**Kick-off: hand-operated KF25 butterfly valve**

Our process-equipment customers need a quarter-turn valve for small utility lines that run under vacuum one day and carry pressurised nitrogen, air or water the next. They now fit two valves. We plan 3,000 a year at a works cost under €90.

**Interfaces.** Both ends are KF25 to ISO 2861: 40 mm outside, 3 mm rim, 15° back taper, 26.2 mm recess 2.5 mm deep, 24 mm tube bore. Clamps are bored 30 to 32 mm and need 9 mm clear behind the rim. Above 1.5 bar the customer fits outer rings and bolted clamps.

**Room.** At most 75 mm between flange faces. The body stays within 45 mm of the pipe centre. The handle may reach 160 mm from the turning axis and 90 mm above the pipe centre, but must keep out of the 40 mm radius that the clamps occupy. Mass is at most 1.3 kg.

**Duty**
- 0.01 mbar absolute to 16 bar (the plant's PN 16 class), sealing shut from either side, at -9 to 93 °C.
- Fully open, at least half the tube's bore area stays free.
- It locks open, half open and shut. A 50 N knock on the handle must not shift it.
- One bare hand releases and turns it: at most 50 N to release, 100 N to swing. The handle shows the position at a glance.
- It is hosed down with mild cleaners and must not rust.
- A fitter replaces the wearing seal with ordinary hand tools.

**Making it.** We have CNC turning and milling, sheet-metal work, TIG welding, polishing, passivating, a clean assembly room and a leak-test bench. Regular suppliers cover plastics and rubber moulding, castings, forgings, springs, plating, laser cutting and fasteners.

The designer's answer:

**What the line asks of the valve**

The worst push on the shut disc is 16 bar. On a disc a little over the 24 mm bore, say 25.2 mm, that is 499 mm² × 1.6 MPa = 800 N along the pipe. The disc must squeeze rubber to seal, so it will be stiff to turn. I expect about 4 N m and design the whole handle for 10 N m; both are estimates to be tested. At 100 N of hand force, 10 N m needs at least 100 mm of lever. The 50 N knock gives less than 7 N m on a lever of this size, so 10 N m covers it.

**A split body round a one-piece disc**

The obvious layout is a one-piece body with a plate screwed to a through shaft. To keep half of the 452 mm² bore free, that shaft must stay under about 9.7 mm. It also needs two stem seals, a separate rim seal and screws in the flow.

I split the body across the pipe instead. The disc, stem and pivot are then one piece, and one rubber seat seals the disc, the stem and the body joint. There is no gland. The price is that the seat must be stretched over the disc at assembly.

The two halves are identical. Each has a 3 mm rim and over 10 mm behind it before the body flares out, enough for the clamp. The seat pocket and its end wall take the rest of a 33.5 mm half, so the valve is 67 mm long.

**Sealing with one piece of rubber**

The seat is silicone, 70 Shore A, which stays elastic over the temperature range. It is moulded 21.6 mm wide for a 20 mm pocket. The halves close metal to metal, so each end is squeezed by 0.8 mm whatever the screw torque.

The moulded bore is 24 mm and the disc 25.2 mm, a squeeze of at least 0.6 mm all round in a 5.4 mm wall. Where the stem passes, the disc's shoulders stand 10.6 mm from the pipe axis and press on flats moulded at 9.8 mm. Behind them, 10.2 mm holes grip the 10.85 mm stem and pivot. The flats blend into the bore at R4, so that no crease crosses the sealing band.

**Disc and bushes**

The disc is 5 mm thick. Seen end-on when open, the disc, its domes and the seat's flats leave about 270 mm² free. Under 800 N the middle of the disc sees roughly 6,000 N mm on a section of 105 mm³, or about 60 MPa. Solution-annealed cast 304 yields at about 200 MPa, or 170 MPa at 93 °C.

Glass-filled PTFE bushes carry the stem and pivot. The pivot is short, to help the seat over it, so only about 6 mm of it bears: 430 N / (6.2 × 10.85 mm) = 6.4 MPa.

Above the body the stem becomes an 8.95 mm square. Taking only the circle inside the square, 10 N m gives 71 MPa of shear.

**Locking: a pin, not a detent**

A sprung ball would be the cheapest lock. With the full 50 N of spring, 45° flanks and a 12.5 mm radius it holds about 0.6 N m. The knock brings ten times that.

So the lock is a positive pin, and the handle itself draws it. A hub on the square carries a plunger in a cross bore, with the pull rod screwed into it. A spring pushes the plunger's nose into one of three holes in a fixed sleeve. Pull the knob 4 mm and the nose is inside the sleeve's 25 mm bore; swing, let go, and it drops into the next hole.

The nose is 6.97 mm in a 7 mm hole. It is parallel for 1.5 mm, so side load cannot cam it out. At 10 N m it carries about 780 N, or 75 MPa of bearing pressure on that land.

The spring gives 25 N locked and 39 N pulled: 3.5 N/mm over 7 and 11 mm of compression. The plunger's tail stops on a step in the hub at 9.5 mm of spring length, before the coils close at about 7.8 mm.

The sleeve's foot straddles both body plates in a notch and rests on a flat on the rim. Lock torque goes straight into the body with no extra screws. The rod, passing through a slot in the sleeve, keeps it down, and the slot's ends stop the swing.

**How high and how long the handle is**

The height follows from the stack: the flat at 37.5 mm, the sleeve's floor to 39.5 mm, the square to 53.5 mm, then a 15 mm cross bore centred at 62 mm. The ribbed knob, 32.4 mm over its ribs, then spans 45.8 to 78.2 mm above the pipe centre.

The knob's centre is 118.5 mm out, so 10 N m takes 84 N. The 10 mm rod is most loaded where it leaves the hub. With the handle drawn out, 82 N × 110 mm on 98 mm³ gives 92 MPa. Cold-drawn 304 bar, ordered to yield at 400 MPa or more, stands that easily. The rod lies along the pipe when the valve is open.

**Processes at 3,000 a year**

- *Body halves.* Cut from 78 mm bar, each would start at 1.28 kg and end near 0.4 kg. At 6,000 halves and €90 a valve, that much stainless swarf is too dear, so they are 304 forgings, turned from both sides and milled on the joint.
- *Disc.* Investment cast in one piece; only the journals, shoulders, sealing band, square and dimple are machined.
- *Seat.* Compression moulded, with two side pins for the stem holes, then post-cured.
- *Sleeve, hub, plunger.* Turned from 304 bar. The hub's square socket is broached and opens into the cross bore, so chips can leave.
- *Rod.* Sawn from bar and threaded at both ends.
- *Knob.* Bakelite, compression moulded round a brass insert.

**Bought parts**

Four M5 × 25 socket screws, spring washers and nuts close the body. Pressure over the 35 mm pocket pulls with 1,540 N, or 385 N a screw. The 5.1 mm holes are close enough for the screws to line up the halves. An M5 dog-point set screw holds the hub on the stem. The spring is coiled to order.

**Putting it together**

1. Feed the stem through one seat hole from inside and stretch the other hole over the pivot. Slide on the bushes.
2. Lay this set in one half, add the second, and tighten the screws crosswise.
3. Put set screw, spring and plunger into the hub. Press the nose in and slide the sleeve over.
4. Screw rod and knob into the plunger, held by a 3 mm key in its nose.
5. Lock the handle half open and back the set screw out into the sleeve's lower hole. Lower the handle onto the square, and drive the screw into the stem's dimple through that hole. Open or shut, the sleeve covers that screw.

**Check against the brief**

- KF25 ends and clamp room: met; the neck is 29.5 mm, under the smallest clamp bore, with over 10 mm clear behind the rim (9 needed).
- Length: met, 67 of 75 mm. Body: met, 39 of 45 mm from the pipe centre.
- Handle: met. It reaches 138 of 160 mm drawn out and 78.2 of 90 mm high, and stays 45.8 mm from the pipe centre over the clamps (40 needed).
- Mass: met, 1.13 of 1.3 kg.
- Free area: met, about 270 mm² against 226.
- Three locked positions: met. The gaps add up to about 2° of play at the disc, nearly half of it in the square.
- The 50 N knock: met by calculation from the side. Straight outwards along the rod, anything over 39 N draws the pin; whether seat friction then holds the disc is to be tested. This stays open: whoever set the brief must say if such a knock counts. If so, the handle needs a second catch, as release may take only 50 N.
- Release: the spring takes 39 N at full pull. Friction adds to that when torque leans on the nose: 4 N m presses it with 310 N, and the hub presses back on the plunger at least as hard. Even a friction of 0.1 on both then takes the first pull to about 90 N. That misses the 50 N limit, which needs a friction below 0.04. So the plunger needs a slippery coating, then a test; if that falls short, the nose must sit further from the stem's axis, where the torque presses it less. Swing: 84 N at the assumed 10 N m; the torque is to be tested.
- Visible position: met, as the rod lies in line with the disc. One-handed use is to be tested: above about 2 N m, friction may hold the plunger back until the hand eases. I expect 4 N m, so this needs the coating too.
- 16 bar: the metal parts meet it: the disc as above, the neck at 7 MPa, the screws at 385 N where even A2-50 yields near 3,000 N. The seat is to be tested from either side, above all cold, where I estimate it starts to leak only about 1 bar above the rating. Grease on the seat's outside could bring that below the rating. Before release its squeeze must be reworked for more margin, and it must be fitted dry.
- Vacuum: to be leak tested. Silicone is permeable, so this valve will never suit high vacuum.
- Temperature: the metals and silicone suit it; the bushes' creep at 6.4 MPa and 93 °C, and whether the knob then stays cool enough for a bare hand, are to be worked out; sealing at both ends of the range is to be tested.
- Corrosion: met by passivated 304 on the outside and in the flow, for mild cleaners only.
- Seal change: hexagon keys and an 8 mm spanner open the valve, but the valve must leave the line and the handle must come off. Whether a fitter can stretch the seat by a third over the pivot by hand isn't shown and must be tried.
- €90: not costed; suppliers' quotes are needed before release. Identical forged halves, the single seat without a gland, and standard screws serve it.

design.py (build123d, millimetres) builds the pieces and their assembly, and ends with product, the parts list, where each made piece names the folder of its shop programs. Its other words: bodies: what moves as one, the first standing still; joins: how the copies of a body hold; joints: a tree, each at 0 in the pose drawn; after: joints that move first; holds_by: the pair that keeps a setting, or hand, or load; stops: copies that meet at the end of a range; springs: their two ends; order: each copy with the way it comes from, and how far; show: about six seconds of the product at work; stands: false if it is held, hung or bolted down; mounted: what a wall, door or bench holds; part_of: the larger machine; yearly: how many are made in a year; spec: the ratings, loads, sizes and flows of such a product; turn: leaves its place by turning; aside: pushed off its place meanwhile.

FILE: design.py
"""KF25 manual butterfly valve with a three-position pull handle, drawn open and locked."""
from math import radians, sqrt, tan

from build123d import *


EDGE = 0.4  # edge break
POINT = 140  # drill point angle
PRESSURE, TORQUE, HOTTEST = 16, 10, 93  # ratings in bar, N m and deg C; the valve runs at about 4 N m

# Ports: KF25 flange, ISO 2861
KF_D, KF_RIM, KF_TAPER = 40, 3, 15
KF_RECESS_D, KF_RECESS = 26.2, 2.5  # takes the centring ring

# Body half
HALF_L = 33.5
BODY_D, PLATE_T = 78, 9.8
BOSS_D, BOSS_END, CONE_END = 49, 15, 18.5
NECK_D, NECK_BLEND = 29.5, 2
CLAMP_BLEND = 0.5  # small, so that every KF25 clamp (bored 30 to 32) bears on the taper
BORE = 24  # that of KF25 tube and centring ring
BOLTS, BOLT_CIRCLE, BOLT_START = 4, 67, 45
BOLT_HOLE = 5.1  # close, so that the screws line the halves up within the stem's play
POCKET_D, POCKET, GROOVE_ID, GROOVE_END = 35, 10, 28.4, 12.5  # seat pocket and lip groove
MOUTH, LAND_INNER, LAND_OUTER = 0.3, 0.5, 1  # the pocket's lead-in, and the radii of the land that seals on the seat
STEM_HOLE, CHANNEL_END = 12.5, 6  # stem passage, and end radius of the bush seats

# Seat, 70 Shore A, drawn as moulded, so it overlaps what squeezes it
SEAT_D, SEAT_W = 34.8, 21.6  # drops into the pocket; the lands swell it out to the wall, and the bore closes only 0.2
LIP_ID, LIP_END, SEAT_ROUND = 28.6, 12, 0.5
SEAT_HOLE, SEAT_FLAT, FLAT_END = 10.2, 9.8, 7.5  # the holes grip the stem; the disc's shoulders squeeze the flats
FLAT_BLEND = 4  # the flats run smoothly into the bore, so that no crease crosses the disc's sealing band
VENT_D = 1  # two flutes vent the lip grooves to the air side

# Disc and bushes; heights are from the pipe axis
DISC_D = BORE + 1.2  # shut, it squeezes the clamped seat's wall 13%
DISC_T, CAST_D, RIM_ROUND = 5, DISC_D + 1, 2.4
DOME_D, DOME_Z, DOME_BLEND, SHOULDER = 16.5, 14.5, 2, 10.6
STEM_D, STEM_TOP, LEAD_IN = 10.85, 53.5, 0.8
PIVOT_END = 23  # short, so that the seat stretches over it by a third of its girth at most
SQUARE, SQUARE_FROM, RUN_OUT = 8.95, 40, 6  # the flats run out in a radius, over which the seat slides
DIMPLE_D, DIMPLE = 4, 1.5  # takes the set screw's dog point
BUSH_D, BUSH_BORE, BUSH_L = 14, 11, 12
BUSH_FROM = 16  # each bush stands in a recess of the seat, keys it and backs the stem seal
BUSH_END = BUSH_FROM + BUSH_L

# Index sleeve
SLEEVE_D, SLEEVE_BORE, SLEEVE_FOOT, SLEEVE_TOP = 30, 25, 33, 71
NOTCH_W = 2 * PLATE_T + 0.08
NOTCH_Z = 37.5  # the notch sits on a flat on the body's rim
FLOOR_TOP, FLOOR_HOLE = 39.5, 13  # a floor ties the feet together against the handle's torque
ROD_Z, SET_Z = 62, 46.5
SWING = 90
LOCK_ANGLES = (0, -SWING / 2, -SWING)
KEY_ANGLE = LOCK_ANGLES[1]  # the lower hole lets a key reach the set screw with the valve locked half open
LOCK_HOLE, LOCK_SINK = 7, 8.6
SLOT_W = 10.2

# Hub
HUB_D, HUB_TOP, HUB_CHAMFER = SLEEVE_BORE - 0.07, 71.5, 0.5
SOCKET, SOCKET_PILOT, SOCKET_END = 9, 9.2, 58
CROSS_BORE, CROSS_STEP, ROD_HOLE = 15, 8.5, 10.1
SET_D, SET_PITCH, SET_L, SET_KEY, DOG_D, DOG_L = 5, 0.8, 8, 2.5, 3.5, 2.5  # ISO 4028 M5 dog-point set screw

# Plunger and spring
PULL = 4
PLUNGER_D, PLUNGER_L, TAIL_D, HEAD_END = CROSS_BORE - 0.05, 20, 11.8, 14.3
NOSE_D, NOSE_LAND, NOSE_TIP = LOCK_HOLE - 0.03, 1.5, 6  # the taper draws the hole into line; the close land can't wedge or cam out
NOSE_KEY, NOSE_PILOT = 3, 3.1  # a hexagon key holds the plunger while the rod is tightened
PLUNGER_X = PULL - CROSS_STEP
NOSE_ROOT = sqrt(SLEEVE_BORE**2 - NOSE_D**2) / 2 - PLUNGER_X
SPRING_D, WIRE, COILS, SPRING_FREE, SPRING_L = 14.6, 1.3, 3, 20.5, 13.5  # 25 N locked, 39 N pulled
TAIL_L = SPRING_L - PULL

# Rod and knob
ROD_D, REACH = 10, 118.5
ROD_IN, ROD_PITCH, TIP_D, TIP_L = 14.5, 1, 8.5, 2  # M10 x 1 on the full bar, with no relief; the tip bottoms in the plunger
ROD_PLAIN, SPIGOT_D = 3.5, ROD_D + 0.03  # the plunger's tail sleeves the plain bar ahead of the thread
SPIGOT_L, PLUNGER_TAPPED = ROD_PLAIN + 1.5 * ROD_PITCH, ROD_IN - 1.5 * ROD_PITCH
STUD_D, STUD_PITCH, STUD_L, RELIEF_D, RELIEF_L = 8, 1.25, 15.5, 6.2, 2.5  # M8 into the knob
STUD_CORE, INSERT_TAPPED, INSERT_DRILLED = 6.8, 17.5, 19.5
KNOB_D, KNOB_FACE = 31, 14
BAND_D, BAND_W, RIBS, RIB_D = 31.6, 3, 72, 0.8
INSERT_HEX, INSERT_L, INSERT_COLLAR = 14, 22.5, 4
WAIST_D, WAIST_W, WAIST_END = 12, 3, 12  # keys the insert in the knob
ROD_L = REACH - KNOB_FACE + PLUNGER_X

# Body screws, M5
SCREW_D, SCREW_L, SCREW_HEAD, SCREW_KEY, KNURLS, KNURL_DEPTH = 5, 25, 8.5, 4, 30, 0.1
WASHER_D, WASHER_BORE, WASHER_T, WASHER_GAP = 9.2, 5.1, 1.2, 0.6
NUT_AF, NUT_T = 8, 4


def section(*corners):
    """Half section about Z through (radius, z) or (radius, z, fillet) corners."""
    with BuildSketch(Plane.XZ) as sketch:
        with BuildLine():
            Polyline([c[:2] for c in corners], close=True)
        make_face()
        for r, z, radius in (c for c in corners if len(c) == 3):
            fillet(sketch.vertices().sort_by_distance((r, z))[0], radius)
    return sketch.sketch


def radial(angle, z):
    """Plane on the stem axis at height z that faces outward at the angle."""
    return Plane(origin=(0, 0, z), x_dir=(0, 0, 1), z_dir=Vector(1, 0, 0).rotate(Axis.Z, angle))


RIM_BACK = HALF_L - KF_RIM
NECK_END = RIM_BACK - (KF_D - NECK_D) / 2 * tan(radians(KF_TAPER))
BOLT_PLACES = PolarLocations(BOLT_CIRCLE / 2, BOLTS, BOLT_START).locations
INSERT_PLACE = Pos(0, 0, KNOB_FACE) * Rot(180, 0, 0)


def make_body_half():
    """Joint face on z = 0, flange up, stem along +X."""
    with BuildPart() as half:
        revolve(section(
            (0, 0), (BODY_D / 2, 0), (BODY_D / 2, PLATE_T), (BOSS_D / 2, PLATE_T, EDGE), (BOSS_D / 2, BOSS_END, 2 * EDGE),
            (NECK_D / 2, CONE_END, NECK_BLEND), (NECK_D / 2, NECK_END, CLAMP_BLEND),
            (KF_D / 2, RIM_BACK), (KF_D / 2, HALF_L, EDGE), (0, HALF_L)), Axis.Z)
        chamfer(half.edges().filter_by(GeomType.CIRCLE).group_by(SortBy.RADIUS)[-1], EDGE)
        revolve(section(  # seat pocket, lip groove, land and bore
            (0, 0), (POCKET_D / 2 + MOUTH, 0), (POCKET_D / 2, LEAD_IN), (POCKET_D / 2, GROOVE_END), (GROOVE_ID / 2, GROOVE_END),
            (GROOVE_ID / 2, POCKET, LAND_OUTER), (BORE / 2, POCKET, LAND_INNER), (BORE / 2, HALF_L), (0, HALF_L)),
            Axis.Z, mode=Mode.SUBTRACT)
        with Locations((0, 0, HALF_L)):
            Hole(KF_RECESS_D / 2, KF_RECESS)
        with BuildSketch():  # bush seats and the stem's way out
            RectangleRounded(2 * (BUSH_END + CHANNEL_END), BUSH_D, CHANNEL_END)
            Rectangle(BODY_D, STEM_HOLE, align=(Align.MIN, Align.CENTER))
            split(bisect_by=Plane.XZ)
        revolve(axis=Axis.X, mode=Mode.SUBTRACT)
        with Locations(*BOLT_PLACES):
            Hole(BOLT_HOLE / 2)
        split(bisect_by=Plane.YZ.offset(NOTCH_Z), keep=Keep.BOTTOM)  # flat under the sleeve
    return half.part


def make_seat():
    """Bore along Z, stem holes along X."""
    with BuildPart() as seat:
        revolve(section(
            (0, 0), (SEAT_D / 2, 0), (SEAT_D / 2, LIP_END, SEAT_ROUND), (LIP_ID / 2, LIP_END, SEAT_ROUND),
            (LIP_ID / 2, SEAT_W / 2, SEAT_ROUND), (0, SEAT_W / 2)), Axis.Z)
        with BuildSketch() as bore:  # bore, with a flat for each shoulder of the disc
            Circle(BORE / 2)
            Rectangle(2 * SEAT_FLAT, SEAT_D, mode=Mode.INTERSECT)
            fillet(bore.vertices(), FLAT_BLEND)
        extrude(amount=SEAT_W, mode=Mode.SUBTRACT)
        ramp = section((0, FLAT_END), (SEAT_FLAT, FLAT_END), (BORE / 2, POCKET), (BORE / 2, LIP_END), (0, LIP_END))
        revolve(ramp, Axis.Z, mode=Mode.SUBTRACT)  # the flats slope down to the body's bore
        with PolarLocations(SEAT_D / 2, 2, 90):
            Hole(VENT_D / 2)
        mirror(about=Plane.XY)
        with Locations(*(radial(angle, 0).offset(SEAT_D / 2) for angle in (0, 180))):
            CounterBoreHole(SEAT_HOLE / 2, BUSH_D / 2, SEAT_D / 2 - BUSH_FROM, SEAT_D / 2)
    return seat.part


def make_disc_plate():
    """The disc's cast faces: a round-edged plate with a dome under each shoulder."""
    with BuildPart() as plate:
        with BuildSketch(Plane.XZ):
            Circle(CAST_D / 2)
        extrude(amount=DISC_T / 2, both=True)
        fillet(plate.edges().filter_by(GeomType.CIRCLE), RIM_ROUND)
        with Locations((0, 0, DOME_Z), (0, 0, -DOME_Z)):
            Sphere(DOME_D / 2)
        fillet(plate.edges(Select.NEW), DOME_BLEND)
    return plate.part


def make_disc():
    """Disc, stem and pivot in one."""
    # the centre hole in the stem's end is left out
    with BuildPart() as disc:
        add(make_disc_plate())
        with BuildSketch(Plane.YZ):  # turned: a spherical sealing band on the rim, and both shoulders
            Circle(DISC_D / 2)
            Rectangle(DISC_D, 2 * SHOULDER, align=(Align.MIN, Align.CENTER), mode=Mode.INTERSECT)
        revolve(axis=Axis.Z, mode=Mode.INTERSECT)
        for start, end in ((SHOULDER, STEM_TOP), (-PIVOT_END, -SHOULDER)):
            with BuildSketch(Plane.XY.offset(start)):
                Circle(STEM_D / 2)
            extrude(amount=end - start)
        ends = disc.edges().sort_by(Axis.Z)
        chamfer([ends[0], ends[-1]], LEAD_IN)
        for plane in (Plane.XZ, Plane.YZ):  # square
            with BuildSketch(plane), Locations((0, SQUARE_FROM - RUN_OUT)), GridLocations(SQUARE + 3 * RUN_OUT, 0, 2, 1):
                RectangleRounded(3 * RUN_OUT, STEM_TOP, RUN_OUT, align=(Align.CENTER, Align.MIN))
            extrude(amount=STEM_D, both=True, mode=Mode.SUBTRACT)
        with Locations(radial(0, SET_Z).offset(SQUARE / 2)):
            Hole(DIMPLE_D / 2, DIMPLE)
    return disc.part


def make_bush():
    with BuildPart() as bush:
        with BuildSketch():
            Circle(BUSH_D / 2)
        extrude(amount=BUSH_L)
        Hole(BUSH_BORE / 2)
    return bush.part


def make_sleeve():
    """Stem axis on Z, origin on the pipe axis."""
    with BuildPart() as sleeve:
        with BuildSketch(Plane.XY.offset(SLEEVE_FOOT)):
            Circle(SLEEVE_D / 2)
        extrude(amount=SLEEVE_TOP - SLEEVE_FOOT)
        chamfer(sleeve.edges().filter_by(GeomType.CIRCLE), EDGE)
        with Locations((0, 0, SLEEVE_TOP)):
            CounterBoreHole(FLOOR_HOLE / 2, SLEEVE_BORE / 2, SLEEVE_TOP - FLOOR_TOP)
        Box(NOTCH_W, BODY_D, 2 * NOTCH_Z, mode=Mode.SUBTRACT)
        with BuildSketch(Plane.XZ):  # slot for the rod; its round ends are the stops
            with Locations((-SLEEVE_D / 2, ROD_Z)):
                Rectangle(SLOT_W, SLOT_W)
        revolve(axis=-Axis.Z, revolution_arc=SWING, mode=Mode.SUBTRACT)
        with BuildSketch(radial(180, ROD_Z), radial(180 - SWING, ROD_Z)):
            Circle(SLOT_W / 2)
        extrude(amount=SLEEVE_D, mode=Mode.SUBTRACT)
        for plane in [radial(angle, ROD_Z) for angle in LOCK_ANGLES] + [radial(KEY_ANGLE, SET_Z)]:
            with Locations(plane.offset(SLEEVE_D / 2)):
                CounterSinkHole(LOCK_HOLE / 2, LOCK_SINK / 2, SLEEVE_D / 4, 90)
    return sleeve.part


def make_hub():
    """Stem axis on Z, origin on the pipe axis; the plunger goes in from +X."""
    with BuildPart() as hub:
        with BuildSketch(Plane.XY.offset(SQUARE_FROM)):
            Circle(HUB_D / 2)
        extrude(amount=HUB_TOP - SQUARE_FROM)
        chamfer(hub.edges().sort_by(Axis.Z)[-1], HUB_CHAMFER)
        chamfer(hub.edges().sort_by(Axis.Z)[0], EDGE)
        with BuildSketch():  # square socket
            Rectangle(SOCKET, SOCKET)
            Circle(SOCKET_PILOT / 2)
        extrude(amount=SOCKET_END, mode=Mode.SUBTRACT)
        with Locations(radial(0, ROD_Z).offset(HUB_D / 2)):
            CounterBoreHole(ROD_HOLE / 2, CROSS_BORE / 2, HUB_D / 2 + CROSS_STEP)
        with BuildSketch(radial(0, SET_Z)):
            Circle(SET_D / 2)
        extrude(amount=HUB_D, mode=Mode.SUBTRACT)
    return hub.part


def make_plunger():
    """Tail on z = 0, nose up."""
    with BuildPart() as plunger:
        revolve(section(
            (0, 0), (TAIL_D / 2, 0), (TAIL_D / 2, TAIL_L), (PLUNGER_D / 2, TAIL_L, EDGE), (PLUNGER_D / 2, HEAD_END, EDGE),
            (NOSE_D / 2, NOSE_ROOT), (NOSE_D / 2, NOSE_ROOT + NOSE_LAND), (NOSE_TIP / 2, PLUNGER_L, 2 * EDGE), (0, PLUNGER_L)), Axis.Z)
        for d, depth in ((SPIGOT_D, SPIGOT_L), (ROD_D, PLUNGER_TAPPED), (ROD_D - ROD_PITCH, ROD_IN)):
            with BuildSketch():
                Circle(d / 2)
            extrude(amount=depth, mode=Mode.SUBTRACT)
        with BuildSketch():  # hexagon socket
            RegularPolygon(NOSE_KEY / 2, 6, major_radius=False)
            Circle(NOSE_PILOT / 2)
        extrude(amount=PLUNGER_L, mode=Mode.SUBTRACT)
    return plunger.part


def make_rod():
    """Along Z; it enters the plunger at z = 0, and the knob's end is down."""
    with BuildPart() as rod:
        revolve(section(
            (0, ROD_IN), (TIP_D / 2, ROD_IN), (TIP_D / 2, ROD_IN - TIP_L + LEAD_IN), (ROD_D / 2, ROD_IN - TIP_L),
            (ROD_D / 2, -ROD_L), (RELIEF_D / 2, -ROD_L), (RELIEF_D / 2, -ROD_L - RELIEF_L), (STUD_D / 2, -ROD_L - RELIEF_L),
            (STUD_D / 2, -ROD_L - STUD_L), (0, -ROD_L - STUD_L)), Axis.Z)
        chamfer(rod.edges().sort_by(Axis.Z)[0], LEAD_IN)
    return rod.part


def make_insert(tapped=True):
    """Closed hexagon insert; its mouth is on z = 0, and the rod's shoulder covers its collar."""
    with BuildPart() as insert:
        with BuildSketch():
            Circle(ROD_D / 2)
        extrude(amount=INSERT_COLLAR)
        with BuildSketch(Plane.XY.offset(INSERT_COLLAR)):
            RegularPolygon(INSERT_HEX / 2, 6, major_radius=False)
        extrude(amount=INSERT_L - INSERT_COLLAR)
        fillet(insert.edges().filter_by(GeomType.CIRCLE).sort_by(Axis.Z)[-1], EDGE)
        with BuildSketch(Plane.XY.offset(WAIST_END)):
            Circle(INSERT_HEX)
            Circle(WAIST_D / 2, mode=Mode.SUBTRACT)
        extrude(amount=-WAIST_W, mode=Mode.SUBTRACT)
        if tapped:
            revolve(section(
                (0, 0), (STUD_D / 2, 0), (STUD_D / 2, INSERT_TAPPED), (STUD_CORE / 2, INSERT_TAPPED), (STUD_CORE / 2, INSERT_DRILLED),
                (0, INSERT_DRILLED + STUD_CORE / 2 / tan(radians(POINT / 2)))), Axis.Z, mode=Mode.SUBTRACT)
    return insert.part


def make_knob():
    """Ball about the origin; the rod enters from +Z."""
    with BuildPart() as knob:
        with BuildSketch():  # ribbed band
            Circle(BAND_D / 2)
            with PolarLocations(BAND_D / 2, RIBS):
                Circle(RIB_D / 2)
        extrude(amount=BAND_W / 2, both=True)
        Sphere(KNOB_D / 2)
        split(bisect_by=Plane.XY.offset(KNOB_FACE), keep=Keep.BOTTOM)
        with Locations(INSERT_PLACE):
            add(make_insert(tapped=False), mode=Mode.SUBTRACT)
    return knob.part


def make_spring():
    # the room that the coils take
    with BuildPart() as spring:
        with BuildSketch():
            Circle(SPRING_D / 2)
        extrude(amount=SPRING_L)
        Hole(SPRING_D / 2 - WIRE)
    return spring.part


def make_screw():
    with BuildPart() as screw:
        revolve(section(
            (0, -SCREW_L), (SCREW_D / 2, -SCREW_L, EDGE), (SCREW_D / 2, 0), (SCREW_HEAD / 2, 0),
            (SCREW_HEAD / 2, SCREW_D, 2 * EDGE), (0, SCREW_D)), Axis.Z)
        with BuildSketch(Plane.XY.offset(SCREW_D)):
            RegularPolygon(SCREW_KEY / 2, 6, major_radius=False)
        extrude(amount=-SCREW_D / 2, mode=Mode.SUBTRACT)
        with BuildSketch():  # knurl, drawn coarser than it is rolled
            with PolarLocations(SCREW_HEAD / 2 + SCREW_D / 4 - KNURL_DEPTH, KNURLS):
                Circle(SCREW_D / 4)
        extrude(amount=SCREW_D - 3 * EDGE, mode=Mode.SUBTRACT)
    return screw.part


def make_washer():
    """Split spring washer, twice as high when free, pressed flat by the screw."""
    with BuildPart() as washer:
        with BuildSketch():
            Circle(WASHER_D / 2)
            Circle(WASHER_BORE / 2, mode=Mode.SUBTRACT)
            Rectangle(WASHER_D, WASHER_GAP, align=(Align.MAX, Align.CENTER), mode=Mode.SUBTRACT)
        extrude(amount=WASHER_T)
    return washer.part


def make_nut():
    with BuildPart() as nut:
        with BuildSketch():
            RegularPolygon(NUT_AF / 2, 6, major_radius=False)
        extrude(amount=NUT_T)
        revolve(section((0, 0), (NUT_AF / 2, 0), (NUT_AF, NUT_T / 2), (NUT_AF / 2, NUT_T), (0, NUT_T)), Axis.Z, mode=Mode.INTERSECT)
        Hole(SCREW_D / 2)
    return nut.part


def make_set_screw():
    with BuildPart() as screw:
        for d, length in ((SET_D, SET_L - DOG_L), (DOG_D, SET_L)):
            with BuildSketch():
                Circle(d / 2)
            extrude(amount=-length)
        with BuildSketch():
            RegularPolygon(SET_KEY / 2, 6, major_radius=False)
        extrude(amount=-SET_KEY, mode=Mode.SUBTRACT)
    return screw.part


AXIS_Z = BODY_D / 2
HANDLE_Z = AXIS_Z + ROD_Z

if __name__ == "__main__":
    centre = Pos(0, 0, AXIS_Z)
    right, left = radial(0, AXIS_Z).location, radial(180, AXIS_Z).location
    handle = radial(0, HANDLE_Z).location
    half, bush, screw, washer, nut = make_body_half(), make_bush(), make_screw(), make_washer(), make_nut()
    assembly = Compound(children=[
        left * half,  # Body half-1
        right * half,  # Body half-2
        right * make_seat(),  # Seat-1
        centre * make_disc(),  # Disc-1
        *[centre * Pos(0, 0, z) * bush for z in (BUSH_FROM, -BUSH_END)],  # Bush
        *[left * bolt * Pos(0, 0, PLATE_T) * washer for bolt in BOLT_PLACES],  # Spring washer
        *[left * bolt * Pos(0, 0, PLATE_T + WASHER_T) * screw for bolt in BOLT_PLACES],  # Body screw
        *[left * bolt * Pos(0, 0, -PLATE_T - NUT_T) * nut for bolt in BOLT_PLACES],  # Nut
        centre * make_sleeve(),  # Index sleeve-1
        centre * make_hub(),  # Hub-1
        centre * radial(0, SET_Z).offset(SQUARE / 2 - DIMPLE + SET_L).location * make_set_screw(),  # Set screw-1
        handle * Pos(0, 0, -CROSS_STEP) * make_spring(),  # Spring-1
        handle * Pos(0, 0, PLUNGER_X) * make_plunger(),  # Plunger-1
        handle * Pos(0, 0, PLUNGER_X) * make_rod(),  # Pull rod-1
        handle * Pos(0, 0, -REACH) * INSERT_PLACE * make_insert(),  # Knob insert-1
        handle * Pos(0, 0, -REACH) * make_knob(),  # Knob-1
    ])

STEEL = {"material": "stainless steel 304", "finish": "polished stainless steel"}
A2 = {"material": "stainless steel 304", "finish": "stainless steel"}
HALVES = ["Body half-1", "Body half-2"]


def each(name):
    return [f"{name}-{n + 1}" for n in range(BOLTS)]


def thread(male, start, end, pitch, d):
    return {"male": male, "d": d, "pitch": pitch, "from": [0, 0, start], "to": [0, 0, end]}


product = {
    "name": "KF25 manual butterfly valve",
    "yearly": 3000,
    "pieces": {
        "Body half": {"folder": "body_half", **STEEL},
        "Seat": {"folder": "seat", "material": "silicone", "finish": "white rubber"},  # high-tear grade, 70 Shore A
        "Disc": {"folder": "disc", **STEEL},  # CF8, the casting grade of 304
        "Bush": {"folder": "bush", "material": "PTFE", "finish": "white plastic"},  # glass-filled
        "Index sleeve": {"folder": "sleeve", **STEEL},
        "Hub": {"folder": "hub", **STEEL},  # greased against galling in the sleeve and on the plunger
        "Plunger": {"folder": "plunger", **STEEL, "threads": [thread(False, SPIGOT_L, PLUNGER_TAPPED, ROD_PITCH, ROD_D)]},
        "Pull rod": {"folder": "rod", **STEEL,  # cold drawn to a yield of 400 MPa or more
                     "threads": [thread(True, ROD_PLAIN, ROD_IN - TIP_L, ROD_PITCH, ROD_D),
                                 thread(True, -ROD_L - RELIEF_L, -ROD_L - STUD_L, STUD_PITCH, STUD_D)]},
        "Spring": {"folder": "spring", **A2},  # hard-drawn spring wire
        "Knob": {"folder": "knob", "material": "bakelite", "finish": "black plastic"},
        "Knob insert": {"folder": "insert", "material": "brass C360", "finish": "brass",
                        "threads": [thread(False, 0, INSERT_TAPPED, STUD_PITCH, STUD_D)]},
        "Body screw": {"bought": f"ISO4762 M{SCREW_D}x{SCREW_L}", **A2},
        "Spring washer": {"bought": "split spring washer M5, DIN 127 B, A2", **A2},
        "Nut": {"bought": "hexagon nut M5, DIN 934, A2", **A2, "threads": [thread(False, 0, NUT_T, 0.8, SCREW_D)]},
        "Set screw": {"bought": f"dog-point set screw M{SET_D}x{SET_L}, ISO 4028, A2", **A2,
                      "threads": [thread(True, 0, DOG_L - SET_L, SET_PITCH, SET_D)]},
    },
    "bodies": {
        "body": HALVES,
        "spindle": ["Disc-1", "Hub-1", "Set screw-1", "Spring-1"],
        "handle": ["Pull rod-1", "Plunger-1", "Knob-1", "Knob insert-1"],
    },
    "joins": [
        ["Knob-1", "Knob insert-1", "overmould"],
        ["Pull rod-1", "Plunger-1", "glue"],  # screwed home with thread locker
        ["Pull rod-1", "Knob insert-1", "glue"],  # screwed up to the shoulder with thread locker
        ["Set screw-1", "Hub-1", "glue"],  # weak thread locker, which the key undoes for service
    ],
    "joints": [
        {"name": "valve", "type": "hinge", "on": "body", "moves": "spindle", "at": [0, 0, AXIS_Z], "axis": [0, 0, -1],
         "range": [0, SWING], "after": {"pull": PULL}, "holds_by": ["Plunger-1", "Index sleeve-1"]},
        {"name": "pull", "type": "slide", "on": "spindle", "moves": "handle", "at": [0, 0, HANDLE_Z], "axis": [-1, 0, 0],
         "range": [0, PULL]},
    ],
    "stops": [  # the rod meets the slot's ends 0.4 degrees past the locked positions
        {"joint": "valve", "at": 0, "between": ["Pull rod-1", "Index sleeve-1"]},
        {"joint": "valve", "at": SWING, "between": ["Pull rod-1", "Index sleeve-1"]},
        {"joint": "pull", "at": 0, "between": ["Plunger-1", "Index sleeve-1"]},
        {"joint": "pull", "at": PULL, "between": ["Plunger-1", "Hub-1"]},
    ],
    "springs": [{"copy": "Spring-1", "from": ["spindle", [-CROSS_STEP, 0, HANDLE_Z]],
                 "to": ["handle", [SPRING_L - CROSS_STEP, 0, HANDLE_Z]]}],
    "order": [
        {"put": ["Body half-2"]},
        {"group": "disc set", "steps": [
            {"put": ["Disc-1"]},
            {"put": ["Seat-1"], "from": [0, 0, 1], "travel": 80,  # one hole down the stem from inside, the other stretched over the pivot
             "turn": {"at": [0, 0, AXIS_Z + SHOULDER], "axis": [0, 1, 0], "angle": 60}},
            {"put": ["Bush-1"], "from": [0, 0, 1], "travel": 45},
            {"put": ["Bush-2"], "from": [0, 0, -1], "travel": 20}]},
        {"put": ["@disc set"], "from": [-1, 0, 0], "travel": 30},
        {"put": ["Body half-1"], "from": [-1, 0, 0], "travel": 30},
        {"put": each("Spring washer"), "from": [-1, 0, 0], "travel": 30},
        {"put": each("Body screw"), "from": [-1, 0, 0], "travel": 50},
        {"put": each("Nut"), "from": [1, 0, 0], "travel": 30},
        {"group": "head", "steps": [
            {"put": ["Hub-1"]},
            {"put": ["Set screw-1"], "from": [1, 0, 0], "travel": 20},  # backed out until the head is on, then driven into the dimple
            {"put": ["Spring-1"], "from": [1, 0, 0], "travel": 30},
            {"put": ["Plunger-1"], "from": [1, 0, 0], "travel": 30},
            {"put": ["Index sleeve-1"], "from": [0, 0, -1], "travel": 40, "aside": {"Plunger-1": [-PULL, 0, 0]}},
            {"group": "lever", "steps": [
                {"put": ["Knob insert-1"]},
                {"put": ["Knob-1"], "from": [-1, 0, 0], "travel": 30},  # moulded round the insert, not pushed on
                {"put": ["Pull rod-1"], "from": [1, 0, 0], "travel": 20}]},
            {"put": ["@lever"], "from": [-1, 0, 0], "travel": 30}]},  # tightened by the knob
        {"put": ["@head"], "from": [0, 0, 1], "travel": 30},  # locked half open, and the disc turned to suit
    ],
    "show": [
        {"move": {"pull": PULL}, "seconds": 0.5}, {"move": {"valve": SWING}, "seconds": 1.4}, {"move": {"pull": 0}, "seconds": 0.5},
        {"move": {"pull": PULL}, "seconds": 0.5}, {"move": {"valve": SWING / 2}, "seconds": 0.8}, {"move": {"pull": 0}, "seconds": 0.5},
        {"move": {"pull": PULL}, "seconds": 0.5}, {"move": {"valve": 0}, "seconds": 0.8}, {"move": {"pull": 0}, "seconds": 0.5},
    ],
    "stands": False,
    "mounted": HALVES,
    "part_of": "vacuum line",
    "spec": {
        "mates": [["Body half-1", "KF25 flange", [-HALF_L, 0, AXIS_Z], [-1, 0, 0]],
                  ["Body half-2", "KF25 flange", [HALF_L, 0, AXIS_Z], [1, 0, 0]]],
        "vacuum": HALVES + ["Seat-1", "Disc-1"], "wetted": HALVES + ["Seat-1", "Disc-1"], "meets": ["air", "N2", "water"],
        "mbar": 0.01, "range_c": [-9, HOTTEST], "grams": 1130,
        "bake_c": HOTTEST,  # it is only warmed to its service limit, never baked
        "bar": PRESSURE, "fittings": "over 1.5 bar, KF25 outer rings and bolted clamps; none are supplied",
        "flows": [{"of": "air", "bar": PRESSURE, "in": [-RIM_BACK, 0, AXIS_Z], "out": [RIM_BACK, 0, AXIS_Z],
                   "open": {"valve": 0}, "shut": {"valve": SWING}, "bore": 18}],
        "work": [{"drive": "valve", "by": "hand", "out": "valve", "travel": SWING, "newtons": 1000 * TORQUE}],
        "loads": [{"joint": "valve", "newton_metres": TORQUE}, {"in": "Body half-1", "bar": PRESSURE}],
    },
}
